Owners of good record collections want a manual turntable, with its own tonearm, that starts at once, holds its speed and treats the grooves gently. The listener lays on the record, picks a speed, sets the stylus down and brings the arm back by hand. It stands on living-room furniture, may be jolted by footsteps, and must accept a dust cover hinged at the rear (the cover is a separate job).

Many owners keep several cartridges, each already set up, and want to change them without tools. The arm must hold safely in its rest. A hand resting on the record must do no harm.

The maker is a small hi-fi workshop. Its lathe cannot swing work as wide as a record, and a few fitters do the final assembly by hand.

| Item | Target or limit |
|---|---|
| Volume | 2,000 a year |
| Records | IEC 60098: 302 mm across, 7.24 mm hole, grooves from 146 to 60 mm radius |
| Speeds | 33 1/3, 45 and 78.26 rpm |
| Rest to 33 1/3 rpm | 0.5 s at most |
| 33 1/3 rpm to rest | 1 s at most |
| Hand load on the record | 10 N |
| Tracking-angle error over the grooves | 2.5 degrees at most |
| Cartridges | half-inch mount (12.7 mm screw centres), 6 to 10 g |
| Stylus force | 0 to 2.5 gf, with side-force compensation to suit |
| Arm height adjustment | 5 mm or more |
| Stylus raised over the record | 5 mm or more |
| Lowering time | 1 to 3 s |
| Footprint | 620 wide, 520 deep |
| Mass | 25 kg at most |
| Supply | existing box, 24 V DC, 1 A |

The designer's answer:

## An arm long enough for the grooves, short enough for the shelf

The tracking error sets the arm's length. With 251.1 mm from pivot to stylus and 234.8 mm from pivot to spindle, the overhang is 16.3 mm. A head offset of 21.7 degrees makes the error zero at radii of 67 and 119 mm. The worst error is 1.8 degrees, at the outermost groove.

The arm stands at the right rear. From its rest it swings 26 degrees to the first groove and 47 to the last; its stops allow 51.

| Choice | Taken | Alternative | Why the alternative loses |
|---|---|---|---|
| Arm | 251 mm | 305 mm | Moves the pivot out by about 57 mm, 53 of them in width, so the 560 mm plinth grows to about 613, hard against the limit of 620 |
| Drive | motor under the platter | belt | A 0.5 s start needs about 2 N of pull on a 280 mm rim; the belt stretches at each start and ages |
| Arm pivots | two crossed axes | single point | The arm can roll, so each change of cartridge or weight upsets the stylus's upright stance |
| Plinth | stone-filled resin in a moulded shell | plywood block | About a third of the density |

## Starting 0.042 kg m2 in half a second

All that turns has an inertia of about 0.042 kg m2. Reaching 3.49 rad/s in 0.5 s needs 0.042 × 3.49 / 0.5 = 0.29 N m. I buy a 0.6 N m frameless motor, which halves the time. Its 122.4 mm magnet ring runs round a 121 mm stator, with a gap of 0.7 mm a side.

A 190-pole magnet ring over a printed coil reports the speed, which is locked to a quartz crystal. The crystal also flashes a lamp on 190 lines under the rim, so the user can see the lock.

To stop, the drive reverses and a felt shoe presses inside the rim. The shoe's spring draws it back, so the platter coasts if power fails.

## One spindle, one drop of oil

The 11.95 mm journal runs in a 12 mm oil-filled sleeve 30 mm long. Its play of 0.05 mm lets the platter's edge dip by 0.05 / 30 × 160 = 0.27 mm, against 3 mm to the well's floor.

The turning weight and a record come to about 40 N, and a hand adds 10 N. A domed foot of 60 mm radius carries this on an acetal pad. The sump is blind, so oil cannot drain. A side screw, sealed by a washer, stands in a 4 mm groove and keeps the rotor from lifting out.

## A dead block on sprung feet

The phenolic shell gives the gloss, and 7.4 kg of poured resin gives the mass. The player comes to about 22 kg, inside the limit. Each foot's spring, of 2 mm wire, gives about 15.9 N/mm. Screwing a foot up or down its stud levels the player.

## Two axes without play

The inner yoke turns in a hollow ball bearing below and on a pointed screw above. The bed tilts between two more points. All three screws are set until the play is gone, then locked with nuts. Two dowels line the upper screw up with the bearing. The leads hang down the hollow lower pivot, on the axis.

The wand unit hooks into grooves in the bed. With the arm locked in its rest and one thumbscrew slackened, it slides off sideways with its cartridge and counterweight. A small plug breaks the signal.

## Force, side force and height

The sliding weight is 86 g, so each millimetre changes the stylus force by 86 / 251 = 0.34 gf. It has 19 mm of travel. Inside it a 32 g mass on a 0.13 N/mm spring is tuned to √(130 / 0.032) / 2π = 10 Hz, near the arm's own resonance, and dips in oil.

The full stylus force can be set with cartridges from about 7 to 11.1 g. A rod 5 mm shorter would take 5 × 0.34 = 1.7 g off the upper end and stop at 9.4 g, 0.6 g short of the heaviest; the 1.1 g to spare is for the arm's masses, which are still estimates. With each wand unit comes a loose 1.5 g brass plate, 18 × 12 × 0.9 mm. It goes between the headshell and a cartridge under 7 g, so that 6 g counts as 7.5, and makes the arm a little heavier to move.

A dial stretches a light spring that pulls the arm outward. A knurled ring with a 1.5 mm thread raises the arm 6.2 mm. Two guide screws stop rotation and end the rise. A thumbscrew then clamps the deck to a fixed post.

## Setting the stylus down

A cam lifts a curved rail 1.8 mm and a notch takes back 0.2. The rail then stands 1.0 mm above the level bed's underside, 24 mm from the pivot, so the stylus rises 1.0 × 251 / 24 = 10 mm from level. That leaves about 8 mm over the record at the lowest arm setting.

The piston sinks against a film of thick silicone fluid, 0.03 mm a side and 3.4 mm long. Under the parked arm the rail is 2.0 mm lower, so raising it never strains a locked arm.

## Pieces and processes

| Pieces | Material | Process and what it asks |
|---|---|---|
| Plinth | phenolic, resin fill | compression-moulded: draft, dams round openings, blind screw holes |
| Base, armboard insert | veneered plywood | routed: round inside corners |
| Chassis, armboard frame, saddle, weight carrier | aluminium A380 | die-cast: draft, even walls, bosses |
| Deck, yokes, cue lever, foot plates | zinc | die-cast: draft, holes drilled afterwards |
| Platter | aluminium A356 | cast, then milled, being too wide for the lathe |
| Housing, rotor boss, yoke hub, height ring, stub | aluminium 6061 | turned: fits cut in one chucking |
| Bed | aluminium 6061 | milled in two set-ups |
| Arm base, seat, dial, thumbscrews, weight, collar, pegs | brass | turned |
| Spindle, pivot screws | stainless 420 | turned, hardened, ground: stock on the ground faces |
| Rotor cup | steel | spun, then faced on both sides |
| Covers, brake shoe | steel | laser-cut; the shoe is bent |
| Headshell plate | brass | cut from sheet |
| Wand | titanium grade 2 | drawn tube, taper turned |
| Headshell | glass-filled nylon | moulded, with a slide for the bore |
| Start key, lifter, lock knob | ABS | moulded: draft |
| Feet, mat | rubber | compression-moulded: shallow undercuts |
| Three circuit boards | FR4 | etched and soldered: room round the screws |
| Springs | spring steel, stainless 304 | coiled |

Motor, magnets, sleeve, solenoid, ball and cup bearings, cartridge, clamp diode, connectors, hinge sockets and standard screws are bought.

## Three benches, then one player

1. Pour the plinth; fit power socket and studs.
2. Build the motor unit: strobe, keys, bearing, rotor, brake and boards in the chassis. Five M5 screws hold it from below.
3. Fit base, feet and hinge sockets, then platter and mat.
4. Build the armboard. The side-force spring is hooked on from below before the seat closes the deck. The leads are soldered while the output socket hangs below its bore.
5. Build the wand unit, slide it on, and set height and force.

## Check against the brief

| Target | Verdict |
|---|---|
| 2,000 a year | processes chosen for it; not costed |
| Record fit and grooves | met: 7.15 mm spindle, 47 of 51 degrees used |
| Three speeds | to be tested |
| Start in 0.5 s | met by calculation: 0.24 s at full torque; to be tested |
| Stop in 1 s | met by calculation from 33 1/3 rpm: the reversed motor alone takes 0.042 × 3.49 / 0.6 = 0.24 s; to be tested |
| 10 N hand load | met for the bearing: about 30 MPa on the pad, where acetal yields at about 65; at the record's edge it also presses the sleeve's ends with 10 × 151 / 30 = 50 N, which on only 5 mm of their length is 50 / (12 × 5) = 0.8 MPa, where sintered bronze takes about 10, and the platter stays clear of the well. For the drive, met by calculation: its clamp diode reaches about 115 °C of the 175 it stands, however long the hand drags; to be tested under a long drag |
| Error of 2.5 degrees | met: 1.8 |
| Half-inch mount | met: 12.7 mm |
| Cartridge change without tools | met, with a wand unit for each cartridge: one thumbscrew and a plug |
| Arm held in its rest | met: a turn of the rest's knob locks a pin under the arm, its 3.2 mm head beneath a 2 mm slot |
| Rear-hinged dust cover | two hinge sockets fitted; to be tested with the cover |
| Jolts from footsteps | **missed** on furniture that gives: the player bounces at 8.6 Hz, close to the arm's resonance |
| 0 to 2.5 gf with 6 to 10 g cartridges | met by calculation: full range from about 7 to 11.1 g, and from 6 g with the plate in the headshell; to be tested, as the arm's masses are estimates |
| Side-force compensation | to be tested |
| Arm height 5 mm | met: 6.2 |
| Lift 5 mm | met: about 8 at the lowest setting |
| Lowering 1 to 3 s | estimated 1.3 to 2.5 s; to be tested |
| Footprint | met: 560 × 461 over the hinge sockets, of 620 × 520 |
| 25 kg | about 22 kg estimated; to be weighed |
| 24 V, 1 A | about 19 W estimated with the brake on; to be tested |

Weak spots:
- The player bounces at √(63,600 / 22) / 2π = 8.6 Hz, close to the arm's resonance. Feet this low have no room for softer springs, so it wants a firm shelf. Living-room furniture may not be one: the feet must grow by at least 10 mm to take springs a quarter as stiff, into which the player sinks 22 × 9.81 / 15.9 = 13.6 mm instead of 3.4. That halves the bounce to about 4.3 Hz only if the feet's rubber diaphragms give way as far. Flat and 5.25 mm wide, they can't: they would stretch to √(5.25² + 13.6²) = 14.6 mm. A softer, folded diaphragm has to be worked out with the taller foot; bounce, footsteps and sway then have to be tested.
- Full reversal from 78 rpm would draw about 23 W. The drive is laid out for 20 W, so the controller limits it to that, and the stop from 78 rpm takes a little longer.
- A hand that drags the platter with 0.25 N m (10 N at 100 mm, friction 0.25) puts an estimated 1.1 W into the drive's clamp diode, which a small diode stands briefly, not for minutes. At the record's edge the same hand drags with 0.25 × 10 × 0.151 = 0.38 N m. So the drive board has a diode in a TO-263 case that carries the load of the motor's full 0.6 N m without a time limit. Its voltage hardly changes with the current, which makes that load 1.1 × 0.6 / 0.25 = 2.6 W. With 30 cm² of copper on both faces of the board, taken at 25 K/W, it warms by 2.6 × 25 = 65 K, from 50 °C in the pan to about 115 °C; it stands 175. Its heat has to be tested under a long drag.
- The counterweight is slid by hand, with no fine screw, and 0.1 gf is only 0.3 mm of slide. Owners have to try it; if they can't set it, the weight needs a fine screw.
- Cartridges taller than about 21 mm from mount to stylus need more than 6.2 mm of rise. The buyer has yet to say whether such ones must fit; if so, the ring's thread, the guide screws and the fixed post must grow longer.

The model that follows doesn't have the taller, softer feet, and I won't release the player until they are worked out and tested. The headshell plate is packed loose and not drawn; of the parts on the drive board, only the clamp diode is.

design.py (build123d, millimetres) builds the pieces and their assembly, and ends with product, the parts list, where each made piece names the folder of its shop programs. Its other words: bodies: what moves as one, the first standing still; joins: how the copies of a body hold; joints: a tree, each at 0 in the pose drawn; after: joints that move first; holds_by: the pair that keeps a setting, or hand, or load; flexible: thin and springy; stops: copies that meet at the end of a range; couples: gears, screws, belts and cables; followers: pushed along until they touch; springs: their two ends; cables: drawn only; order: each copy with the way it comes from, and how far; show: about six seconds of the product at work; comes_out: pulls right out; in_place: wound, tied or threaded where it sits; carries: the load of its use; yearly: how many are made in a year; spec: the ratings, loads, sizes and flows of such a product; tolerances: datums, sizes and fits that matter, by piece. Part 1 of 4:

FILE: design.py
"""Direct-drive turntable with a gimballed tonearm. The spindle stands on the z axis; the player's front is toward -x."""
from math import cos, degrees, radians, sin, sqrt, tan

from build123d import *

UP, DOWN, CUT = (0, 0, 1), (0, 0, -1), Mode.SUBTRACT
PITCH = {2: 0.4, 2.5: 0.45, 3: 0.5, 4: 0.7, 5: 0.8, 6: 1}


def polar(r, angle):
    return r * cos(radians(angle)), r * sin(radians(angle))


def corners(centre, half_x, half_y):
    return [(centre[0] + i * half_x, centre[1] + j * half_y) for i in (-1, 1) for j in (-1, 1)]


def hole(at, along, d, depth, **more):
    return dict(at=at, along=along, d=d, depth=depth, **more)


def tapped(at, along, size, depth, pitch=None):
    lead = pitch or PITCH[size]
    return hole(at, along, round(size - lead, 2), depth + 3 * lead, tap=size, tap_depth=depth, pitch=lead)


# Plinth, base and feet
PLINTH_AT, PLINTH_D, PLINTH_W, PLINTH_R = (-28, -57.5), 447, 560, 20
FOOT_D, FOOT_H = 55, 22
FOOT_BORE, FOOT_FLOOR, FOOT_PLATE_D, FOOT_PLATE_Z, FOOT_BEAD = 49.5, 2.5, 36, (17, 19), 1
FOOT_HUB_Z, STUD_Z, STUD_L, NUT_WELL, NUT_WELL_Z = 11, 9, 45, 20, 29
BASE_T, BASE_INSET, BASE_CORNER, BASE_ROUND, BASE_BEVEL = 22, 1.5, 4.5, 4, 1.5
BASE_TOP = FOOT_H + BASE_T
SKIRT_Z, SHOULDER_Z, TOP_Z, TRAY_Z, SKIN = 47.5, 78.5, 90, 80, 8
FRONT_BEVEL, SIDE_BEVEL, REAR_BEVEL = 41, 15, 2.5
TRAY = [(-196.5, 196.5), (-196.5, -174.5), (-11, -174.5), (-11, -302.5), (173.5, -302.5), (173.5, 196.5)]
FEET = corners(PLINTH_AT, PLINTH_D / 2 - 34, PLINTH_W / 2 - 42)
PAN_OPENING, CABLE_OPENING, BOSS_Z, MOUNT_Z, BALLAST_Z = 300, 50, 57, 67, 46
REAR_X, HINGE_Z, HINGE_LEAN = PLINTH_AT[0] + PLINTH_D / 2, 60, 0.92
HINGES = [PLINTH_AT[1] - 202, PLINTH_AT[1] + 202]
HINGE_SCREWS, HINGE_BOSS, JACK_Y, JACK_WALL = (-22, 22), (19, 13), -50, 8  # a boss, deep and wide, keeps each hinge screw's hole blind
REAR_WALL = Pos(REAR_X - 0.2, 0, HINGE_Z) * Rot(0, -HINGE_LEAN, 0)

# Armboard
BOARD_AT, BOARD_D, BOARD_W, BOARD_Z, BOARD_SEAT_Z = (87.5, -237), 170, 127, 84, 77
INSERT_AT, INSERT_D, INSERT_W, INSERT_R, INSERT_T = (87.5, -230), 160, 97, 24.5, 9
INSERT_Z, LEDGE_T = BOARD_Z - INSERT_T, 3
BOARD_SCREWS = corners(BOARD_AT, BOARD_D / 2 - 6.5, BOARD_W / 2 - 6.5)
INSERT_SCREWS = corners(INSERT_AT, 70, 22)

# Motor unit
UNIT, UNIT_AT, DECK_Z, WALL = 368.5, (-11.5, 11.5), 100, 3
WELL_D, WELL_Z = 324, TRAY_Z + WALL
PAN_D, PAN_Z, MOTOR_Z, COVER_T = 278, 34, 58, 1
MOUNTS = [(-165, 181), (120, 181), (157, 110), (157, -157), (-165, -157)]
GROOVE_X, GROOVE_W, GROOVE_Z = -178, 6, 98
SPEED_KEYS, SPEED_KEY = [(GROOVE_X, y) for y in (36, 68, 100)], (4.2, 29)
START_AT, START_KEY, START_TOP = (-148, 146.5), (30, 41), 103
SWITCHES, SWITCH_H, KEY_TRAVEL = [START_AT, *SPEED_KEYS], 5, 0.3
STRIP_Y, BADGE_AT, BADGE = (-170, -14), (-188, -140), (7, 44)
PRISM_W, PRISM_T, PRISM_Z, STROBE_R, LAMP_A, LAMP_THROW = 5.4, 20, 73, 153, 58, 20
PCB_T, KEY_PCB_Z, DRIVE_PCB_Z = 1.6, 87.7, 50
SWITCH_Z = KEY_PCB_Z + PCB_T
KEY_Z = SWITCH_Z + SWITCH_H
KEY_FLANGE_Z, KEY_PLAY = KEY_Z + 1.2, 0.5  # the keys float on their switches, clear of the deck
LAMP_PADS = (GROOVE_X + 3, 20)
KEY_PCB = [(-190, 16), (-168, 16), (-161, 52), (-134, 110), (-134, 160), (-190, 160)]
KEY_PCB_SCREWS, KEY_PLUG = [(-167.5, 52), (-147, 112), (-168, 150)], (-164, 88)
DRIVE_PCB_AT, DRIVE_PCB = (78, 0), (76, 100)
DRIVE_PCB_SCREWS = corners(DRIVE_PCB_AT, DRIVE_PCB[0] / 2 - 5, DRIVE_PCB[1] / 2 - 5)
PLUGS = {"power": (96, -44), "keys": (46, -14), "windings": (93, 44), "sensors": (46, 24), "brake": (70, 44), "tacho": (62, -44)}
COVER_SCREWS = [polar(133, a) for a in (45, 135, 225, 315)]
BRAKE_COVER_SCREWS = [polar(141, a) for a in (30, 150, 270)]
MOTOR_SCREWS = [polar(30, a) for a in (60, 180, 300)]
STATOR_SCREWS = [polar(20.5, a) for a in (0, 120, 240)]
CUP_SCREWS = [polar(16, a) for a in (60, 180, 300)]
PLATTER_SCREWS, PLATTER_SINK = [polar(58, a) for a in (0, 120, 240)], 7.7
LEAD_HOLES, LEAD_NOTCHES = [(30, 72), (42, -106)], (150, 340)

# Platter and motor
PLATTER_D, PLATTER_TOP_D, PLATTER_Z, PLATTER_EDGE_Z = 320, 296, 109.5, 100.5
RIM_BORE, RIM_Z, WEB_Z, WEB_RELIEF, DAMPING_T = 292, 86, 98, 1.5, 2
LIFT_HOLES, LIFT_HOLE_D = [(0, 104), (0, -104)], 24
STROBE_LINES, STROBE_LINE = 190, (7, 2, 0.3)  # length, width, depth
MAT_D, MAT_T, MAT_RIB, MAT_PITCH = 292, 2, 1.5, 6
TIP_D, TIP_Z, TIP_R = 7.15, 125, 3  # for the 7.24 centre hole of IEC 60098 records
JOURNAL_D, JOURNAL_PLAY, SEAT_D, SLEEVE_D, SLEEVE_Z = 12, 0.05, 10, 18, (54, 84)
TAIL_D, TAIL_Z, SUMP_D, SUMP_Z, PAD_T, DOME_R, RETAINER_Z, RETAINER_Y = 26, 37, 15, 40, 2, 60, 49.5, -12.2
NECK_D, NECK_R, NECK_Z = 8, 0.5, (RETAINER_Z - 2, RETAINER_Z + 2)  # the groove runs clear of the retaining screw's tip
REGISTER_D, STATOR_BORE, STATOR_Z, HOUSING_Z, OIL_HOLE = 34, 30, 72, 85, (8, 0)
CUP_D, CUP_H, CUP_T, CUP_R, CUP_HOLE, CUP_SKIM, BOSS_D, BOSS_FLANGE_T = 140, 30, 3, 5, 24, 0.25, 44, 4
CUP_RIM_Z, BOSS_FACE_Z = WEB_Z + CUP_SKIM - CUP_H, WEB_Z - CUP_T + 2 * CUP_SKIM
TACHO_POLES, TACHO_R, TACHO_T, TACHO_Z = 190, (70, 75), 3, 65.7
TACHO_PCB_AT, TACHO_PCB_D, TACHO_PCB_BORE, TACHO_PLUG = (0, -10), 188, 132, (30, -90)
TACHO_SCREWS = [polar(80, a) for a in (50, 170, 290)]
MAGNET_BORE, MAGNET_SEAT, MAGNET_H, PRESS = 122.4, (135, 19), 18, 0.04
BRAKE_Y, BRAKE_Z, BRAKE_GAP, FELT, FELT_T = 85, 65, 1.4, (11, 5), 2
SHOE_Y, SHOE_W, SHOE_T, SHOE_Z, SHOE_LIP = 121, 12, 1.5, (59.5, 94), 8.5
SHOE_FACE = RIM_BORE / 2 - 0.1 - BRAKE_GAP - FELT_T
SOLENOID_SCREWS = [(0, BRAKE_Y + 4), (0, BRAKE_Y + 26)]

# Arm base; angles run anticlockwise from +x about the arm's upright axis
ARM_AT, ARM_SPIGOT_D = (88.5, -217.5), 35
ARM_SCREWS = [polar(23, a) for a in (30, 150, 270)]
RING_D, RING_Z, RING_STEP_Z, RING_TOP = 88, 85, 99.5, 102.2
KNURL_GROOVE = (0.5, 0.25)  # width and depth of the rings that cross a straight knurl
RING_KNURL, DIAL_KNURL, GRIP_KNURL = (88, 1.5, 7), (112, 1, 3), (32, 1.2, 8)  # first ring, pitch, count
RING_TICKS, RING_TICK_R, RING_TICK = 20, 39, (6, 1, 0.25)  # length, width, depth
HELIX_D, HELIX_PITCH, HELIX_Z, LIP_D, LIP_Z, RISE = 64, 1.5, (89.5, 99.5), 56, 86.5, 6.2
GUIDES, GUIDE_D, GUIDE_L, SOCKET_D, SOCKET_L = [polar(13, a) for a in (155, 335)], 4, 30, 14, 14
SPIGOT_Z = HELIX_Z[0] - GUIDE_L + RISE
SOCKET_SCREW_Z, SOCKET_PINS = SPIGOT_Z + 3.5, [polar(3.5, 60 * n) for n in range(5)]  # 5-pin DIN, 240 degrees, as tonearm leads take it
SOCKET_COLOURS = ("green", "red", "black", "blue", "white")  # pins 5 to 1: right -, right +, earth on the middle pin, left -, left +
SLACK_R, SLACK_Z = 5.5, (88, 85.5, 83)  # a loose turn of the leads above the socket
POST_D, POST_L, POST_R, POST_A, POST_BLOCK, LOCK_Z, LOCK_SCREW = 6, 32, 23, 108, (33, 111), 107.5, (9, 4, 3, 10)  # the height lock
POST_AT = polar(POST_R, POST_A)
DECK_SCREWS, SEAT_BORE, BEARING, BEARING_Z = [polar(10.3, a) for a in (4, 80, 305)], 9.5, (5, 11, 5), 98.5  # ball bearing 685
PLATE_D, PLATE_Z, COLLAR_D, COLLAR_Z = 70, (102.5, 105), 33, 112.5
JOURNAL_R, WELL_FLOOR_Z, CHANNEL_W = 29.5, 102.7, 20.6
DIAL_R, DIAL_A, DIAL_D, BRACKET_Z, DIAL_Z, DIAL_FACE = 40, 243, 24.4, 110.5, (111.1, 115.5), (19, 0.3)
DIAL_TICKS, DIAL_TICK_R, DIAL_TICK = 12, 7.3, (2.6, 1, 0.2)
DIAL_AT, DIAL_TURN = polar(DIAL_R, DIAL_A), (-90, 60)  # from no bias to that for 2.5 gf of tracking force
DIAL_SHAFT, DIAL_END_Z, CLIP_D, CLIP_Z, DIAL_PEG = 6, 106.8, 5, (107.8, 108.5), (7.5, 15)
BIAS_Z, BIAS_D, BIAS_WIRE = 105.2, 2.2, 0.16
HOOK_Z = BIAS_Z - BIAS_D / 2 - 0.05
LOCK_KNOB_D, LOCK_KNOB_Z, LOCK_POST_D = 18, (110.5, 116.8), 9.4
LOCK_A, LOCK_TURN, LOCK_SEAT_Z, LOCK_STEM, LOCK_END_Z, LOCK_ROOF = -30, 60, 112.5, 6, 101.9, 1.2
KEYHOLE_R, KEYHOLE_D, KEYHOLE_W, LOCK_RIBS, LOCK_RIB = 5.4, 4.5, 2, (125, 225, 320), 7
KEYHOLE_EXIT, REST_LUG_A, REST_LUG_Z = (3.7, 2.4), (36, 57), 115.1  # the eye's far end, and the lug that the rest pin climbs over on its way there
PISTON_A, PISTON_BOSS_Z, PISTON_D, PISTON_HEAD, PISTON_END_D, CUE_SPRING_Z = 135, 112.9, 4, 7, 2.5, (106.5, 110.7)
CUE_SPRING_D, CUE_WIRE = 5, 0.25
CUE_TURN, CUE_LIFT, CUE_DETENT, CUE_TIP_D, CUE_TAB = 14, 1.8, 0.2, 3, (330, 350)
CAM_R, CAM_Z = 32.2, PLATE_Z[0] - 0.3
PISTON_AT, CYLINDER_D, VENT_D, VENT_Z = polar(CAM_R, PISTON_A), 10.5, 1, 110  # the vent lies at the top of the piston's room, above the fluid
RAIL_R, RAIL_A, LIFTER_Z, LIFTER_PIN_AT, LIFTER_PIN_D = (24, 27), (117, 181), (113.2, 115.7), polar(25.5, 165), 3
RAIL_DIP = CUE_LIFT + 0.2  # under the parked bed
YOKE_A, YOKE_R, YOKE_FOOT_Z, YOKE_SOLE, YOKE_Z = 52, 25, 105.5, (17, 33.5, 110), (149, 154.5)
YOKE_DOWELS, DOWEL_D, DOWEL_L, DOWEL_POSITION = (YOKE_R - 5, YOKE_R + 5), 2, 6, 0.04
YOKE_SCREW_Z = YOKE_FOOT_Z - DOWEL_L / 2 + 0.2

# Gimbal and arm, about the point where the pivot axes cross; the wand points toward -x
PIVOT_Z, REST_A, REST_TILT, SWING, TILT = 127, -5.7, -1.3, 51, 12.9
PIVOT_THREAD, PIVOT_L, NUT_D, NUT_T, SLOT = (4, 0.5), 8, 7.8, 2, 1
PIVOT_GAP, PIVOT_CUP, CUP_DEPTH, PIVOT_POINT = 1, (5, 2.5), 1.5, [(r, r / tan(radians(30))) for r in (0.3, 1.3)]
NUT_SEAT, CUP_SEAT = PIVOT_L - CUP_DEPTH - NUT_T, PIVOT_CUP[0] - 0.01
FORK_Y, FORK_T, FORK_Z, FORK_TOP_Z = (14.5, 20), 8.4, (-14, -11), (15.8, 21)
HUB_Z, HUB_SCREWS, HUB_BORE, HUB_STEM = (110, 113), [(0, 7), (0, -7)], 3.2, 6.5
PEG_D, PEG_HEAD, PEG_R, PEG_A, STOP_D, STOP_R, STOP_A = 1.5, 2.4, 9, 165, 3, 10.3, 29.5
BED_X, BED_Y, BED_Z, HEEL_X = 5.5, FORK_Y[0] - PIVOT_GAP, (-10, 5.5), 7
ROOT_X, ROOT_Y, TONGUE_Y, TONGUE_Z, TONGUE_END, REST_R = -27, 5, 2.75, (-8.3, -4.6), 8, 43
REST_PIN, REST_PIN_Z = (1.6, 3.2), (-11.5, -10.7, -5.5)  # shank and head across
WAY_X, WAY_Z, LEAD_WELL, LEAD_GROOVE = 4.5, (-6.3, -3.5), (6, 9), (2.5, 2)
BLOCK_X, BLOCK_Y, PLUG_Z, PLUG_D = (-18, -11), 7, 1.5, 4  # the wand's plug and socket
PLUG_X, RAIL_Z = sum(BLOCK_X) / 2, PIVOT_Z + BED_Z[0] - ROOT_X * tan(radians(REST_TILT))
REST_PAD_Z = LOCK_KNOB_Z[1] - PIVOT_Z - (REST_R + TONGUE_END / 2) * tan(radians(REST_TILT))
LOCK_AT = tuple(pin - arm for pin, arm in zip(polar(0.2 - REST_R, REST_A), polar(KEYHOLE_R, LOCK_A)))
SADDLE_Y, SADDLE_Z, WAND_Z, WEIGHT_Z, ROD_RISE, BARREL_X = 11, (-6, 10.2), 2.5, -2.5, 17, (-27, 24)
WAND_X, WAND_TAPER_X, WAND_D, WAND_BORE = (-220, -17), (-205, -32.5), (6, 8), 4
STYLUS, OFFSET, CARTRIDGE_H = (-251, 8), -23.5, 15
CARTRIDGE_SCREWS, CARTRIDGE_X = [(9.5, -6.35), (9.5, 6.35)], (-13, 13.5)
CARTRIDGE_PINS, PIN_D, PIN_L, TAG_X, TAG_L = [(y, z) for y in (-2.8, 2.8) for z in (-5.5, -10)], 1.2, 5, 14.5, 7
HEAD = Pos(*STYLUS, WAND_Z) * Rot(0, 0, OFFSET)
SHELL_T, SHELL_X, SHELL_SCREW_X, SHELL_LEAD_X = 2, (-227, -206), -214.5, -222.5
FINGER_LIFT = [(-8.5, 1), (-15, 1.9), (-23, 1.6), (-29.5, 2.6)]  # y and z of its middle line
SADDLE_SCREW, WEIGHT_SCREW = (13, 3.5, 3, 5.2), (8.2, 4.4, 2.5, 4.6)  # head across and high, thread, length
STUB_D, STUB_SEAT, STUB_X = 9.5, 8, (10.5, 50)
ROD_D, ROD_X, ROD_PIN_X = 4, (14.5, 71.5), 69.75
GRIP_D, GRIP_X, GRIP_SEAT = 20.5, (29.5, 42), 13
CARRIER_D, CARRIER_X, THUMB_X = 31, (34.5, 55.5), 51.5
CASE_BORE, CASE_X, MASS_D, MASS_X = 21.2, (53, 82), 19, (58.5, 76.5)
MASS_BORE, MASS_MID, HAT_D, HAT_X, DAMPER_D, DAMPER_WIRE, DAMPER_L, DAMPER_PIN = 9.5, sum(MASS_X) / 2, 15, 57.7, 3.2, 0.2, 5.4, (2, 12)
DAMPER_TRAVEL, OIL_LEVEL = (CASE_BORE - 0.35 - MASS_D) / 2, 4  # the oil stands so far under the mass's axis

CHASSIS_HOLES = [
    *[tapped((*p, TRAY_Z), UP, 5, 12.5) for p in MOUNTS],
    *[tapped((*p, SWITCH_Z), UP, 3, 5.5) for p in KEY_PCB_SCREWS],
    *[tapped((*p, DRIVE_PCB_Z), UP, 3, 9) for p in DRIVE_PCB_SCREWS],
    *[tapped((*p, PAN_Z), UP, 3, 8) for p in COVER_SCREWS],
    *[tapped((*p, WELL_Z), DOWN, 3, 8) for p in BRAKE_COVER_SCREWS],
    *[hole((*p, MOTOR_Z), DOWN, 4.5, 5) for p in MOTOR_SCREWS],
    *[hole((*p, MOTOR_Z), DOWN, 3.4, 5) for p in SOLENOID_SCREWS],
    *[tapped((*p, TACHO_Z), DOWN, 3, 7.5) for p in TACHO_SCREWS]]
PLINTH_HOLES = [
    *[tapped((*p, BASE_TOP), UP, 6, 11.5) for p in FEET],
    *[tapped((*p, BOARD_SEAT_Z), DOWN, 5, 13.5) for p in BOARD_SCREWS],
    *[hole((*p, TRAY_Z), DOWN, 5.5, TRAY_Z - MOUNT_Z + 2) for p in MOUNTS],
    *[tapped((REAR_X, y + s, HINGE_Z), (-1, 0, -tan(radians(HINGE_LEAN))), 5, 12.5) for y in HINGES for s in HINGE_SCREWS],
    tapped((REAR_X, JACK_Y, HINGE_Z), (-1, 0, -tan(radians(HINGE_LEAN))), 8, JACK_WALL + 3, 1)]
FOOT_PLATE_HOLES = [tapped((0, 0, FOOT_PLATE_Z[1]), DOWN, 6, FOOT_PLATE_Z[1] - FOOT_HUB_Z + 2)]
FRAME_HOLES = [
    *[hole((*p, BOARD_SEAT_Z), UP, 5.5, 4) for p in BOARD_SCREWS],
    *[hole((*p, INSERT_Z - LEDGE_T), UP, 3.4, 4.5, countersink=6.2) for p in INSERT_SCREWS]]
RETAINER_SEAT = hole((0, -TAIL_D / 2, RETAINER_Z), (0, 1, 0), 8, TAIL_D / 2 + RETAINER_Y, angle=180)
HOUSING_HOLES = [
    *[tapped((*p, MOTOR_Z), UP, 4, 8.5) for p in MOTOR_SCREWS],
    *[tapped((*p, STATOR_Z), DOWN, 3, 7.5) for p in STATOR_SCREWS],
    tapped((0, RETAINER_Y, RETAINER_Z), (0, 1, 0), 3, 6)]
BOSS_HOLES = [*[hole((*p, BOSS_FACE_Z), DOWN, 3.4, 5) for p in CUP_SCREWS], hole((*OIL_HOLE, RIM_Z), UP, 2, 13)]
CUP_HOLES = [tapped((*p, CUP_SKIM - CUP_T), UP, 3, 4.5) for p in CUP_SCREWS + PLATTER_SCREWS]
ARM_BASE_HOLES = [
    *[tapped((*p, BOARD_Z), UP, 3, 6.5) for p in ARM_SCREWS],
    tapped((0, -ARM_SPIGOT_D / 2, SOCKET_SCREW_Z), (0, 1, 0), 3, 11.5),
    hole((*POST_AT, HELIX_Z[0]), DOWN, POST_D - 0.2, 7, ream=POST_D - 0.02),
    *[hole((*p, HELIX_Z[0]), DOWN, GUIDE_D + 0.2, GUIDE_L - RISE + 2) for p in GUIDES]]

SEAT_HOLES = [
    *[tapped((*p, HELIX_Z[0]), UP, 3, 11) for p in GUIDES],
    *[hole((*p, HELIX_Z[0]), UP, 3.4, 12, countersink=7.1) for p in DECK_SCREWS],
    hole((*POST_AT, HELIX_Z[1]), DOWN, POST_D + 0.6, 12)]
DECK_HOLES = [
    *[tapped((*p, HELIX_Z[1]), UP, 3, 7) for p in DECK_SCREWS],
    hole((0, 0, HELIX_Z[1]), UP, BEARING[1] - 0.2, 5, ream=BEARING[1] - 0.01),
    hole((*polar(YOKE_R, YOKE_A), YOKE_FOOT_Z), DOWN, 3.4, 4),
    *[hole((*polar(r, YOKE_A), YOKE_FOOT_Z), DOWN, DOWEL_D - 0.2, depth, ream=DOWEL_D + 0.02) for r, depth in zip(YOKE_DOWELS, (7, 3.2))],
    hole((*DIAL_AT, BRACKET_Z), DOWN, DIAL_SHAFT - 0.2, 5, ream=DIAL_SHAFT),
    hole((*PISTON_AT, PLATE_Z[0]), UP, PISTON_HEAD - 0.2, 6.5, ream=PISTON_HEAD, angle=118),
    hole((*PISTON_AT, CUE_SPRING_Z[1]), UP, PISTON_D - 0.2, 4, ream=PISTON_D),
    hole((*polar(CAM_R + CYLINDER_D / 2, PISTON_A), VENT_Z), (*polar(-1, PISTON_A), 0), VENT_D, 3),
    hole((*LIFTER_PIN_AT, PLATE_Z[1]), DOWN, LIFTER_PIN_D + 0.1, 7),
    hole((*LOCK_AT, PLATE_Z[0]), UP, LOCK_STEM, 12),
    hole((*POST_AT, POST_BLOCK[1]), DOWN, POST_D - 0.2, 13, ream=POST_D + 0.05),
    tapped((*polar(POST_BLOCK[0], POST_A), LOCK_Z), (*polar(-1, POST_A), 0), 3, 8.5)]

DIAL_HOLES = [hole((*polar(*DIAL_PEG), DIAL_Z[0]), UP, PEG_D + 0.1, 2.3)]
YOKE_NUT_SEAT = hole((0, 0, YOKE_Z[1]), DOWN, NUT_D + 0.4, NUT_T, angle=180)
OUTER_YOKE_HOLES = [
    tapped((0, 0, YOKE_Z[1] - NUT_T), DOWN, PIVOT_THREAD[0], 4.5, PIVOT_THREAD[1]),
    tapped((YOKE_R, 0, YOKE_FOOT_Z), UP, 3, 8.5),
    *[hole((r, 0, YOKE_FOOT_Z), UP, DOWEL_D - 0.2, 3.8, ream=DOWEL_D - 0.02) for r in YOKE_DOWELS]]
NUT_SEATS = [hole((0, s * FORK_Y[1], 0), (0, -s, 0), NUT_D + 0.4, NUT_T, angle=180) for s in (-1, 1)]
INNER_YOKE_HOLES = [
    *NUT_SEATS,
    *[tapped((0, s * (FORK_Y[1] - NUT_T), 0), (0, -s, 0), PIVOT_THREAD[0], 4.5, PIVOT_THREAD[1]) for s in (-1, 1)],
    hole((0, 0, FORK_TOP_Z[1]), DOWN, 4.8, PIVOT_CUP[1], ream=CUP_SEAT),
    hole((0, 0, FORK_Z[0]), UP, BEARING[0] - 0.2, 4.5, ream=BEARING[0]),
    *[tapped((*p, FORK_Z[0]), UP, 2, 4) for p in HUB_SCREWS]]
HUB_HOLES = [
    *[hole((*p, HUB_Z[1]), DOWN, 2.4, 4.5) for p in HUB_SCREWS],
    hole((*polar(PEG_R, PEG_A - REST_A), HUB_Z[1]), DOWN, PEG_D + 0.1, 4.5),
    hole((*polar(STOP_R, STOP_A - REST_A), HUB_Z[1]), DOWN, STOP_D - 0.2, 4.5, ream=STOP_D - 0.02)]
BED_HOLES = [
    hole((-REST_R, 0, REST_PAD_Z), UP, REST_PIN[0] + 0.05, REST_PIN_Z[2] + 0.1 - REST_PAD_Z),
    hole((PLUG_X, BED_Y, PLUG_Z), (0, -1, 0), PLUG_D + 0.05, BED_Y - BLOCK_Y + 1),
    *[hole((0, s * BED_Y, 0), (0, -s, 0), 4.8, PIVOT_CUP[1], ream=CUP_SEAT) for s in (-1, 1)]]
SADDLE_HOLES = [
    tapped((0, 0, SADDLE_Z[1]), DOWN, 3, 6),
    hole((BARREL_X[0], 0, WAND_Z), (1, 0, 0), WAND_D[1] + 0.05, WAND_X[1] - BARREL_X[0], angle=118),
    hole((PLUG_X, BLOCK_Y, PLUG_Z), (0, -1, 0), PLUG_D + 0.05, BLOCK_Y),
    hole((BARREL_X[1], 0, WEIGHT_Z), (-1, 0, 0), STUB_SEAT + 0.05, 15),
    hole((BARREL_X[1], 0, WEIGHT_Z + ROD_RISE), (-1, 0, 0), ROD_D + 0.05, 10.5)]
SHELL_HOLES = [
    hole((SHELL_X[1], 0, WAND_Z), (-1, 0, 0), WAND_D[0] + 0.05, 14.5),
    tapped((SHELL_SCREW_X, 0, WAND_Z - 8), UP, 2.5, 6.5),
    hole((SHELL_LEAD_X, 0, WAND_Z - 4.5), UP, 2.5, 4)]
CARRIER_HOLES = [
    hole((0, 0, GRIP_X[1]), UP, GRIP_SEAT + 0.05, 8.5, angle=118),
    hole((-0.6, 0, MASS_MID), (1, 0, 0), DAMPER_D + 0.2, 0.6),
    hole((0, 0, MASS_MID), (1, 0, 0), DAMPER_PIN[0] + 0.1, 3.5),
    hole((-ROD_RISE, 0, CARRIER_X[1]), DOWN, ROD_D + 0.2, 24),
    tapped((-ROD_RISE - 5.5, 0, THUMB_X), (1, 0, 0), 2.5, 4.6)]
ROD_HOLES = [hole((0, -ROD_D / 2, ROD_PIN_X), (0, 1, 0), 1.5, 5)]
MASS_HOLES = [
    tapped((-MASS_D / 2, 0, MASS_MID), (1, 0, 0), 4, 7),
    hole((MASS_D / 2, 0, MASS_MID), (-1, 0, 0), DAMPER_PIN[0] - 0.1, 7, ream=DAMPER_PIN[0] - 0.02)]


def disc(d, z0, z1, at=(0, 0), draft=0, mode=Mode.ADD, on=Plane.XY):
    """A round boss or pocket, d across at z0, that narrows toward z1 by its draft."""
    h, foot = abs(z1 - z0), (Align.CENTER, Align.CENTER, Align.MIN)
    with Locations(on.location * Pos(*at, z0) * Rot(180 * (z1 < z0), 0, 0)):
        if draft:
            Cone(d / 2, d / 2 - h * tan(radians(draft)), h, align=foot, mode=mode)
        else:
            Cylinder(d / 2, h, align=foot, mode=mode)


def pad(w, l, z0, z1, at=(0, 0), r=0, draft=0, turn=0, mode=Mode.ADD):
    """A block or pocket, w by l at z0 with corners of radius r, that narrows toward z1 by its draft."""
    with BuildSketch(Plane.XY.offset(z0)) as s:
        with Locations(at):
            RectangleRounded(w, l, r, rotation=turn) if r else Rectangle(w, l, rotation=turn)
    raised(s.sketch, z1 - z0, draft, mode)


def raised(sketch, height, draft=0, mode=Mode.ADD, way=UP):
    """Extrudes a sketch along a direction; it narrows by its draft."""
    extrude(Face(sketch.wire()), abs(height), dir=Vector(way) * (1 if height > 0 else -1), taper=draft, mode=mode)


def outline(plane, *points, r=0):
    with BuildSketch(plane) as s:
        Polygon(*points, align=None)
        if r:
            fillet(s.vertices(), r)
    return s.sketch


def turned(*section, mode=Mode.ADD):
    """Revolves a half section about z. A corner is (diameter, z), then its chamfer or, if negative, its radius."""
    with BuildSketch(Plane.XZ) as s:
        Polygon(*[(d / 2, z) for d, z, *_ in section], align=None)
        for d, z, size in [c for c in section if len(c) == 3]:
            corner = s.vertices().sort_by_distance((d / 2, z, 0))[0]
            chamfer(corner, size) if size > 0 else fillet(corner, -size)
    revolve(s.sketch, Axis.Z, mode=mode)


def knurl_rings(d, first, pitch, count):
    """Corners of a turned section. The straight knurl across the rings is drawn plain, like a thread."""
    width, depth = KNURL_GROOVE
    return [(d - 2 * depth * deep, first + n * pitch + dz) for n in range(count) for deep, dz in ((0, 0), (1, 0), (1, width), (0, width))]


def sector(r, angles, z0, z1, draft=0, mode=Mode.ADD, at=(0, 0)):
    """A part of a ring between the radii r, that narrows toward z1 by its draft."""
    with BuildSketch(Plane.XY.offset(z0)) as s:
        with BuildLine():
            arcs = [CenterArc(at, radius, angles[0], angles[1] - angles[0]) for radius in r]
            for end in (0, 1):
                Line(arcs[0] @ end, arcs[1] @ end)
        make_face()
    raised(s.sketch, z1 - z0, draft, mode)


def drill(holes):
    """Threads are drawn at their major diameter, and the drill's point where it meets another hole."""
    for h in holes:
        mouth = Plane(h["at"], z_dir=h["along"])
        with BuildPart() as cutter:
            disc(h.get("ream", h["d"]), -0.2, h["depth"], on=mouth)
            if "tap" in h:
                disc(h["tap"], -0.2, h["tap_depth"], on=mouth)
            if h.get("angle") == 118:
                disc(h["d"], h["depth"], h["depth"] + 0.29 * h["d"], draft=59, on=mouth)
            if "countersink" in h:
                disc(h["countersink"], 0, (h["countersink"] - h["d"]) / 2, draft=45, on=mouth)
        add(cutter.part, mode=CUT)


def plinth_outline(z, front, side, rear, r_front, r_rear):
    """The plinth's plan at height z, set in from its front, sides and rear."""
    with BuildSketch(Plane.XY.offset(z)) as s:
        with Locations((PLINTH_AT[0] + (front - rear) / 2, PLINTH_AT[1])):
            Rectangle(PLINTH_D - front - rear, PLINTH_W - 2 * side)
        fillet(s.vertices().group_by(Axis.X)[0], r_front)
        fillet(s.vertices().group_by(Axis.X)[-1], r_rear)
    return s.sketch


def tray(floor, grown):
    """The L-shaped recess for motor unit and armboard, its walls at 45 degrees."""
    with BuildPart() as p:
        with BuildSketch(Plane.XY.offset(floor)):
            Polygon(*TRAY, align=None)
            offset(amount=grown, kind=Kind.INTERSECTION)
        extrude(amount=TOP_Z + 1 - floor, dir=UP)
        draft(p.faces().filter_by(Axis.Z, reverse=True), Plane.XY.offset(floor), -45)
        fillet(p.edges().filter_by(Plane.XY, reverse=True), 2.5)
    return p.part


def plinth_openings(wall=0):
    """Cuts the openings for the motor's pan, the screws' heads, the prism with the key lead, the arm and the power lead; or, with a wall, the dams round them"""
    def span(top):
        return (TOP_Z, BASE_TOP) if wall else (BASE_TOP, top)

    for d, at, top in ((PAN_OPENING + 2, (0, 0), TRAY_Z), *[(14, at, MOUNT_Z) for at in MOUNTS]):
        disc(d + 2 * wall, *span(top), at, draft=1.5, mode=CUT)
    for w, l, at, r, top in ((71, 125, (-151, 46), 8, TRAY_Z), (INSERT_D + 8.7, INSERT_W + 8.7, INSERT_AT, INSERT_R + 4.3, TRAY_Z),
                             (70, 20, (REAR_X - JACK_WALL - 35, JACK_Y), 4, TRAY_Z - SKIN)):
        pad(w + 2 * wall, l + 2 * wall, *span(top), at, r=r + wall, draft=1.5, mode=CUT)


def make_ballast(level=BALLAST_Z):
    """Stone-filled resin, poured into the upturned plinth up to a level, makes it one solid, dead block"""
    under = TRAY_Z - SKIN
    with BuildPart() as p:
        loft([plinth_outline(BASE_TOP, 9, 9, 9, 12, 4), plinth_outline(under - 1, 10, 10, 10, 11, 4),
              plinth_outline(TOP_Z - SKIN, FRONT_BEVEL + 3, SIDE_BEVEL + 4, 11, 4, 4)], ruled=True)
        add(tray(under, 3), mode=CUT)
        plinth_openings(wall=5)
        for y in HINGES:
            for s in HINGE_SCREWS:
                pad(2 * HINGE_BOSS[0], HINGE_BOSS[1], TOP_Z, SKIRT_Z, (REAR_X, y + s), draft=1.5, mode=CUT)
        for x, y in FEET[:2]:
            pad(34, 7, TOP_Z, SKIRT_Z, (x - 17, y), draft=1.5, mode=CUT)
        for points, d, z in ((FEET, 15.5, BASE_TOP), (BOARD_SCREWS, 12, BOSS_Z)):
            for at in points:
                disc(d, TOP_Z, z, at, draft=1.5, mode=CUT)
        if level:
            split(bisect_by=Plane.XY.offset(level))
    return p.part


def make_plinth(holes=PLINTH_HOLES):
    """The stone-and-resin block is a glossy phenolic shell that is poured full"""
    room = make_ballast(level=None)
    with BuildPart() as p:
        loft([plinth_outline(SKIRT_Z, 0, 0, 0, PLINTH_R, 2), plinth_outline(SHOULDER_Z, 0.5, 0.5, 0.5, PLINTH_R - 0.5, 1.5),
              plinth_outline(TOP_Z, FRONT_BEVEL, SIDE_BEVEL, REAR_BEVEL, 4, 1)], ruled=True)
        raised(plinth_outline(SKIRT_Z, 3, 3, 3, PLINTH_R - 3, 2), BASE_TOP - SKIRT_Z, 3)  # the shadow gap
        add(room, mode=CUT)
        add(tray(TRAY_Z, 0), mode=CUT)
        pad(BOARD_D + 0.8, BOARD_W + 0.8, TRAY_Z, BOARD_SEAT_Z, BOARD_AT, r=1.5, draft=2, mode=CUT)
        plinth_openings()
        for at in FEET:
            disc(4.6, BASE_TOP, BASE_TOP + 14, at, draft=1, mode=CUT)
        drill(holes)
    return p.part


def make_base():
    """Veneered plywood."""
    with BuildPart() as p:
        raised(plinth_outline(FOOT_H, BASE_INSET, BASE_INSET, 0, PLINTH_R - BASE_INSET, BASE_CORNER), BASE_T)
        fillet(p.edges().group_by(Axis.Z)[0], BASE_ROUND)
        chamfer(p.edges().group_by(Axis.Z)[-1], BASE_BEVEL)
        for d, at in ((PAN_OPENING, (0, 0)), (CABLE_OPENING, ARM_AT), *[(6.6, at) for at in FEET]):
            disc(d, FOOT_H, BASE_TOP, at, mode=CUT)
        for at in FEET:
            disc(NUT_WELL, FOOT_H, NUT_WELL_Z, at, mode=CUT)
    return p.part


def make_foot():
    """The spring carries the player: the cup hangs on the plate only by a thin diaphragm and its bead"""
    (low, top), lip, bead = FOOT_PLATE_Z, FOOT_PLATE_D - 1.8, FOOT_PLATE_D + 3
    with BuildPart() as p:
        grooves = [(FOOT_D - 1.2 * deep, z + dz) for z in range(3, low, 3) for deep, dz in ((0, -0.6), (1, 0), (0, 0.6))]
        turned((0, 0), (FOOT_D, 0, 1), *grooves, (FOOT_D, top - 0.5), (bead, top - 0.5), (bead, top + FOOT_BEAD), (lip, top + FOOT_BEAD), (lip, top),
               (FOOT_PLATE_D, top), (FOOT_PLATE_D, low), (lip, low), (lip, low - FOOT_BEAD), (bead, low - FOOT_BEAD), (bead, low + 0.5), (FOOT_BORE, low + 0.5),
               (FOOT_BORE, FOOT_FLOOR), (13.8, FOOT_FLOOR), (13, FOOT_FLOOR + 2), (0, FOOT_FLOOR + 2))
        with BuildSketch():
            with PolarLocations(FOOT_D / 2 + 0.1, 48):
                Rectangle(1.2, 1.2, rotation=45)
        extrude(amount=top, mode=CUT)
    return p.part


def make_ring(bore, d, t):
    """A washer, pad or coil spring."""
    with BuildPart() as p:
        disc(d, 0, t)
        if bore:
            disc(bore, 0, t, mode=CUT)
    return p.part


def make_foot_plate(holes=FOOT_PLATE_HOLES):
    """It is screwed up or down its stud to level the player; its hub centres the spring, and two holes vent the cup"""
    low, top = FOOT_PLATE_Z
    with BuildPart() as p:
        disc(FOOT_PLATE_D, low, top)
        disc(13.5, low, FOOT_HUB_Z, draft=3)
        disc(4.6, FOOT_HUB_Z, low, draft=2, mode=CUT)
        for x in (-13, 13):
            disc(4, low, top, (x, 0), mode=CUT)
        drill(holes)
    return p.part


def make_hinge():
    """The socket for a dust cover's tongue; x points away from the plinth. The cover and the hinge's sprung half are left out"""
    with BuildPart() as p:
        raised(outline(Plane.XZ.offset(-38), (0, -7), (3, -7), (3, 7), (10, 10), (14, 19), (14, 25), (6.5, 29), (0, 24.5), r=1), 76, way=(0, -1, 0))
        pad(5, 46, 31, 14, (5.5, 0), r=1, mode=CUT)
        for end in (-1, 1):
            disc(4.5, end * 38, end * 34, (7.5, 21), mode=CUT, on=Plane.XZ)
        for y in HINGE_SCREWS:
            disc(5.5, 0, 3, (y, 0), mode=CUT, on=Plane.YZ)
    return p.part


def make_armboard_frame(holes=FRAME_HOLES):
    with BuildPart() as p:
        pad(BOARD_D, BOARD_W, TRAY_Z, BOARD_Z, BOARD_AT, r=1.5, draft=3)
        pad(INSERT_D + 6, INSERT_W + 6, TRAY_Z, INSERT_Z - LEDGE_T, INSERT_AT, r=INSERT_R + 3, draft=2)
        pad(INSERT_D + 1.2, INSERT_W + 1.2, BOARD_Z, INSERT_Z, INSERT_AT, r=INSERT_R + 0.6, draft=3, mode=CUT)
        pad(120, 76, INSERT_Z, INSERT_Z - LEDGE_T, INSERT_AT, r=12, draft=5, mode=CUT)
        for at in BOARD_SCREWS:
            disc(12.4, TRAY_Z, BOARD_SEAT_Z, at, draft=3)
            disc(9.8, BOARD_Z, BOARD_Z - 5, at, draft=4, mode=CUT)
        drill(holes)
    return p.part


def make_armboard_insert():
    """Veneered plywood."""
    with BuildPart() as p:
        pad(INSERT_D, INSERT_W, INSERT_Z, BOARD_Z, INSERT_AT, r=INSERT_R)
        disc(ARM_SPIGOT_D + 0.4, INSERT_Z, BOARD_Z, ARM_AT, mode=CUT)
        for x, y in ARM_SCREWS:
            disc(3.4, INSERT_Z, BOARD_Z, (ARM_AT[0] + x, ARM_AT[1] + y), mode=CUT)
        for at in INSERT_SCREWS:
            disc(2.1, INSERT_Z, BOARD_Z - 1.4, at, mode=CUT)
    return p.part

def make_chassis(holes=CHASSIS_HOLES):
    skin, floor, soffit = DECK_Z - WALL, MOTOR_Z - WALL, KEY_FLANGE_Z + KEY_PLAY
    with BuildPart() as p:
        pad(UNIT, UNIT, TRAY_Z, WELL_Z, UNIT_AT, r=3)
        pad(UNIT, UNIT, WELL_Z, DECK_Z, UNIT_AT, r=3, draft=5)
        pad(UNIT - 5, UNIT - 5, TRAY_Z, skin, UNIT_AT, r=3, draft=4, mode=CUT)
        disc(WELL_D + 5, skin, TRAY_Z, draft=2)
        turned((0, DECK_Z), (WELL_D, DECK_Z), (WELL_D - 1.5, WELL_Z, -1), (0, WELL_Z), mode=CUT)
        # The pan that holds motor and brake above its floor and the drive board below
        disc(PAN_D, TRAY_Z, PAN_Z, draft=1.5)
        turned((0, WELL_Z), (PAN_D - 6, WELL_Z), (PAN_D - 7.8, MOTOR_Z, -1.5), (0, MOTOR_Z), mode=CUT)
        turned((0, PAN_Z), (PAN_D - 8, PAN_Z), (PAN_D - 9.8, floor, -1.5), (0, floor), mode=CUT)
        for points, d, z0, z1 in ((MOUNTS, 10.5, skin, TRAY_Z), (KEY_PCB_SCREWS, 6.8, skin, SWITCH_Z), (DRIVE_PCB_SCREWS, 6.8, floor, DRIVE_PCB_Z),
                                  (COVER_SCREWS, 7, floor, PAN_Z), (BRAKE_COVER_SCREWS, 6.8, TRAY_Z, TRAY_Z - 4), (TACHO_SCREWS, 6.8, MOTOR_Z, TACHO_Z)):
            for at in points:
                disc(d, z0, z1, at, draft=1.5)
        for at in MOUNTS:
            disc(3.9, TRAY_Z, TRAY_Z + 12, at, draft=2.5, mode=CUT)
        disc(REGISTER_D + 0.5, MOTOR_Z, floor, draft=4, mode=CUT)
        for at, a in zip(LEAD_HOLES, LEAD_NOTCHES):
            disc(16, MOTOR_Z, floor, at, draft=5, mode=CUT)
            pad(20, 14, PAN_Z, PAN_Z + 8, polar(PAN_D / 2, a), turn=a, draft=5, mode=CUT)
        # The groove along the front, with the speed keys and the strobe window
        pad(GROOVE_W + 6, UNIT - 6, skin, soffit, (GROOVE_X, UNIT_AT[1]), draft=5)
        pad(GROOVE_W + 0.4, UNIT + 4, DECK_Z, GROOVE_Z, (GROOVE_X, UNIT_AT[1]), draft=5, mode=CUT)
        for at in SPEED_KEYS:
            pad(SPEED_KEY[0] + 0.7, SPEED_KEY[1] + 0.7, soffit, GROOVE_Z, at, r=0.6, draft=3, mode=CUT)
        pad(PRISM_W + 0.5, PRISM_T + 0.7, soffit, GROOVE_Z, (GROOVE_X, 0), r=0.3, draft=3, mode=CUT)
        pad(PRISM_W + 6, PRISM_T + 3, WELL_Z, TRAY_Z, (1.5 - STROBE_R, 0), r=1.5, draft=5, mode=CUT)
        pad(START_KEY[0] + 0.8, START_KEY[1] + 0.8, skin, DECK_Z, START_AT, r=1.4, draft=3, mode=CUT)
        drill(holes)
    return p.part


def make_bottom_cover():
    with BuildPart() as p:
        disc(PAN_D, 0, COVER_T)
        with Locations(*COVER_SCREWS):
            Hole(1.7)
    return p.part

def make_brake_cover():
    with BuildPart() as p:
        add(make_ring(CUP_D + 6, RIM_BORE - 1, COVER_T))
        pad(SHOE_W + 0.6, 40, 0, COVER_T, (0, SHOE_Y + 18), r=1, mode=CUT)
        with Locations(*BRAKE_COVER_SCREWS):
            Hole(1.7)
    return p.part


def make_start_key():
    flange = DECK_Z - WALL - KEY_PLAY
    with BuildPart() as p:
        pad(*START_KEY, flange, START_TOP, r=1, draft=1)
        chamfer(p.edges().group_by(Axis.Z)[-1], 0.4)
        pad(START_KEY[0] + 3, START_KEY[1] + 3, flange, flange - 1.5, r=2.5, draft=1)
        pad(START_KEY[0] - 4, START_KEY[1] - 4, flange - 1.5, START_TOP - 2, r=1, draft=1.5, mode=CUT)
        disc(3.2, START_TOP - 2, KEY_Z, draft=1.5)
    return p.part


def make_speed_key():
    with BuildPart() as p:
        pad(*SPEED_KEY, KEY_FLANGE_Z, DECK_Z + KEY_TRAVEL, r=0.5, draft=1)
        pad(SPEED_KEY[0] + 3.5, SPEED_KEY[1] + 2, KEY_FLANGE_Z, KEY_Z, r=1, draft=1)
        for side in (-1, 1):
            pad(1.8, 10.5, KEY_Z, DECK_Z - 1, (0, side * 8), r=0.6, draft=1, mode=CUT)
    return p.part


def make_plate(w, l, t):
    with BuildPart() as p:
        pad(w, l, 0, t, r=0.5)
    return p.part


def make_trim_strip():
    return make_plate(GROOVE_W - 0.4, STRIP_Y[1] - STRIP_Y[0], 1)


def make_badge():
    return make_plate(*BADGE, 0.5)


LAMP = Pos(-STROBE_R, 0, RIM_Z) * Rot(0, LAMP_A - 90, 0) * Pos(0, 0, -LAMP_THROW)  # it is aimed at the lines that the prism sees
PRISM_PLACE = Pos(0, PRISM_T / 2, 0) * Rot(90, 0, 0)
PRISM_MOUTH = Plane(PRISM_PLACE.inverse() * LAMP * Pos(0, 0, 1))
PRISM_HOLES = [hole(tuple(PRISM_MOUTH.origin), tuple(PRISM_MOUTH.z_dir), 3.1, 4)]


def make_prism(holes=PRISM_HOLES):
    """Two mirror faces show the lines under the platter's rim in the window, and a finger holds the lamp. Drawn lying down: y is the height."""
    a, b, w, ledge = GROOVE_X - PRISM_W / 2, PRISM_W / 2 - STROBE_R, PRISM_W, KEY_FLANGE_Z + KEY_PLAY
    finger = [(v.X, v.Z) for v in ((LAMP * Pos(x, 0, z)).position for x, z in ((-3.5, 1), (3, 1), (3, 4), (-3.5, 4)))]
    low, high = finger[0][1], finger[-1][1]
    with BuildPart() as p:
        raised(outline(Plane.XY, (a, DECK_Z - 0.5), (a, ledge), (a - 3, ledge), (a - 3, ledge - 3), (a, ledge - 3), (a, PRISM_Z + w), (a + w, PRISM_Z),
                       (b - w - 4, PRISM_Z), (b - w - 4, low), *finger, (b - w, high), (b - w, PRISM_Z), (b, PRISM_Z + w),
                       (a + w, PRISM_Z + w), (a + w, DECK_Z - 0.5)), PRISM_T)
        drill(holes)
    return p.part


def make_key_board():
    with BuildPart() as p:
        raised(outline(Plane.XY, *KEY_PCB), PCB_T)
        with Locations(*KEY_PCB_SCREWS):
            Hole(1.6)
    return p.part


def make_drive_board():
    with BuildPart() as p:
        pad(*DRIVE_PCB, 0, PCB_T, DRIVE_PCB_AT)
        with Locations(*DRIVE_PCB_SCREWS):
            Hole(1.6)
    return p.part


def make_tacho_board():
    """A printed coil with a spoke for each pole of the rotor's tacho magnet gives the speed"""
    with BuildPart() as p:
        disc(TACHO_PCB_D, 0, PCB_T, TACHO_PCB_AT)
        Hole(TACHO_PCB_BORE / 2)
        with Locations(*TACHO_SCREWS):
            Hole(1.6)
    return p.part


def make_switch():
    with BuildPart() as p:
        pad(6, 6, 0, 3.5)
        disc(3.55, 3.5, 2 - KEY_TRAVEL, mode=CUT)
    return p.part


def make_lamp():
    with BuildPart() as p:
        turned((0, 0), (3.8, 0), (3.8, 1), (3, 1), (3, 5.2, -1.4), (0, 5.2))
        for y in (-1.27, 1.27):
            disc(0.5, 0, -4, (0, y))
    return p.part


def make_platter():
    """Milled all over, since it is wider than the lathe's swing"""
    length, width, depth = STROBE_LINE
    with BuildPart() as p:
        turned((TIP_D + 0.05, WEB_Z, 0.8), (CUP_D - 12, WEB_Z), (CUP_D - 12, WEB_Z + WEB_RELIEF), (RIM_BORE, WEB_Z + WEB_RELIEF), (RIM_BORE, RIM_Z),
               (PLATTER_D, RIM_Z), (PLATTER_D, PLATTER_EDGE_Z), (PLATTER_TOP_D, PLATTER_Z), (TIP_D + 0.05, PLATTER_Z))
        for at in LIFT_HOLES:
            disc(LIFT_HOLE_D, WEB_Z, PLATTER_Z, at, mode=CUT)
        drill([hole((*at, PLATTER_Z), DOWN, 3.4, 12, countersink=PLATTER_SINK) for at in PLATTER_SCREWS])
        with BuildSketch(Plane.XY.offset(RIM_Z)):
            with PolarLocations(STROBE_R, STROBE_LINES):
                SlotOverall(length, width)
        extrude(amount=depth, mode=CUT)
    return p.part


def make_damping_sheet():
    with BuildPart() as p:
        add(make_ring(CUP_D + 12, RIM_BORE - 4, DAMPING_T))
        with Locations(*LIFT_HOLES):
            Hole(LIFT_HOLE_D / 2 + 3)
    return p.part


def make_mat():
    """Rows of beads on a thin web; every other row is shifted by half a bead."""
    rows, top, ribs = int(MAT_D / 2 / MAT_PITCH), MAT_T + MAT_RIB, []
    for row in range(-rows, rows):
        x = (row + 0.5) * MAT_PITCH
        half = sqrt((MAT_D / 2 - 0.2) ** 2 - (abs(x) + 2.3) ** 2) / MAT_PITCH
        beads = 2 * int(half) if row % 2 else 2 * int(half - 0.5) + 1
        start = -beads * MAT_PITCH / 2
        crest = [(start + k * MAT_PITCH + y, z) for k in range(beads) for y, z in ((1.5, top), (MAT_PITCH - 1.5, top), (MAT_PITCH, MAT_T + 0.3))]
        side = Wire.make_polygon([(x - 2.3, y, z) for y, z in [(start, MAT_T), *crest[:-1], (-start, MAT_T)]])
        ribs.append(Solid.extrude(Face(side), (4.6, 0, 0)))
    with BuildPart() as p:
        disc(MAT_D, 0, MAT_T)
        add(ribs)
        disc(TIP_D + 0.25, 0, top, mode=CUT)
    return p.part


def make_spindle(stock=0):
    """Its domed foot spreads the platter's weight on the thrust pad. stock is left on the diameters that are ground."""
    journal, seat, tip = JOURNAL_D - JOURNAL_PLAY + stock, SEAT_D + PRESS + stock, TIP_D + stock
    end = SUMP_Z + PAD_T
    with BuildPart() as p:
        turned((0, end), (journal, end, 1), (journal, NECK_Z[0]), *[(NECK_D, z, -NECK_R) for z in NECK_Z], (journal, NECK_Z[1]),
               (journal, RIM_Z), (seat, RIM_Z), (seat, WEB_Z - 0.5, 0.4), (tip, WEB_Z - 0.5), (tip, TIP_Z, -TIP_R), (0, TIP_Z))
        with Locations((0, 0, end + DOME_R)):
            Sphere(DOME_R, mode=Mode.INTERSECT)
    return p.part


def make_bearing_housing(holes=(RETAINER_SEAT, *HOUSING_HOLES)):
    """It stands above the oil-filled sleeve, as a well for the oil that is dropped through the rotor boss"""
    register, spigot = REGISTER_D - 0.1, STATOR_BORE - 0.05
    with BuildPart() as p:
        turned((0, TAIL_Z), (TAIL_D, TAIL_Z, 0.5), (TAIL_D, MOTOR_Z - WALL), (register, MOTOR_Z - WALL, 0.3), (register, MOTOR_Z), (72, MOTOR_Z, 0.3),
               (72, MOTOR_Z + 7, 0.3), (52, MOTOR_Z + 7), (52, STATOR_Z, 0.3), (spigot, STATOR_Z), (spigot, HOUSING_Z, 0.5), (SLEEVE_D, HOUSING_Z, 0.3),
               (SLEEVE_D, SLEEVE_Z[0]), (SUMP_D, SLEEVE_Z[0]), (SUMP_D, SUMP_Z), (0, SUMP_Z))
        drill(holes)
    return p.part


def make_sleeve():
    with BuildPart() as p:
        turned((JOURNAL_D, SLEEVE_Z[0], 0.3), (SLEEVE_D + PRESS, SLEEVE_Z[0], 0.5), (SLEEVE_D + PRESS, SLEEVE_Z[1], 0.3), (JOURNAL_D, SLEEVE_Z[1], 0.5))
    return p.part


def make_thrust_pad():
    return make_ring(0, SUMP_D - 0.4, PAD_T)


def make_rotor_boss(holes=BOSS_HOLES):
    face, back, spigot = BOSS_FACE_Z, BOSS_FACE_Z - BOSS_FLANGE_T, CUP_HOLE - 0.05
    with BuildPart() as p:
        turned((SEAT_D, RIM_Z, 0.4), (CUP_HOLE, RIM_Z, 0.3), (CUP_HOLE, back), (BOSS_D, back, 0.3), (BOSS_D, face, 0.3), (spigot, face),
               (spigot, WEB_Z - 0.2, 0.3), (SEAT_D, WEB_Z - 0.2))
        drill(holes)
    return p.part


def make_rotor_cup(holes=CUP_HOLES):
    """Drawn mouth upward, its inner floor at z = 0. The floor is faced inside for the boss and outside for the platter"""
    bore, rim, (seat, deep) = CUP_D - 2 * CUP_T, CUP_H - CUP_T, MAGNET_SEAT
    with BuildPart() as p:
        turned((CUP_HOLE, -CUP_T), (CUP_D, -CUP_T, -CUP_R - CUP_T), (CUP_D, rim), (seat, rim), (seat, rim - deep), (bore, rim - deep),
               (bore, 0, -CUP_R), (BOSS_D + 2, 0), (BOSS_D + 2, -CUP_SKIM), (CUP_HOLE, -CUP_SKIM))
        split(bisect_by=Plane.XY.offset(CUP_SKIM - CUP_T))
        drill(holes)
    return p.part


def make_stator():
    with BuildPart() as p:
        turned((STATOR_BORE, STATOR_Z), (76, STATOR_Z), (76, 66.5, 1.5), (112, 66.5, 1.5), (112, 70), (121, 70), (121, 86), (112, 86), (112, 89.5, 1.5),
               (76, 89.5, 1.5), (76, STATOR_Z + 6), (STATOR_BORE, STATOR_Z + 6))
        with Locations(*STATOR_SCREWS):
            Hole(1.7, 200)
    return p.part
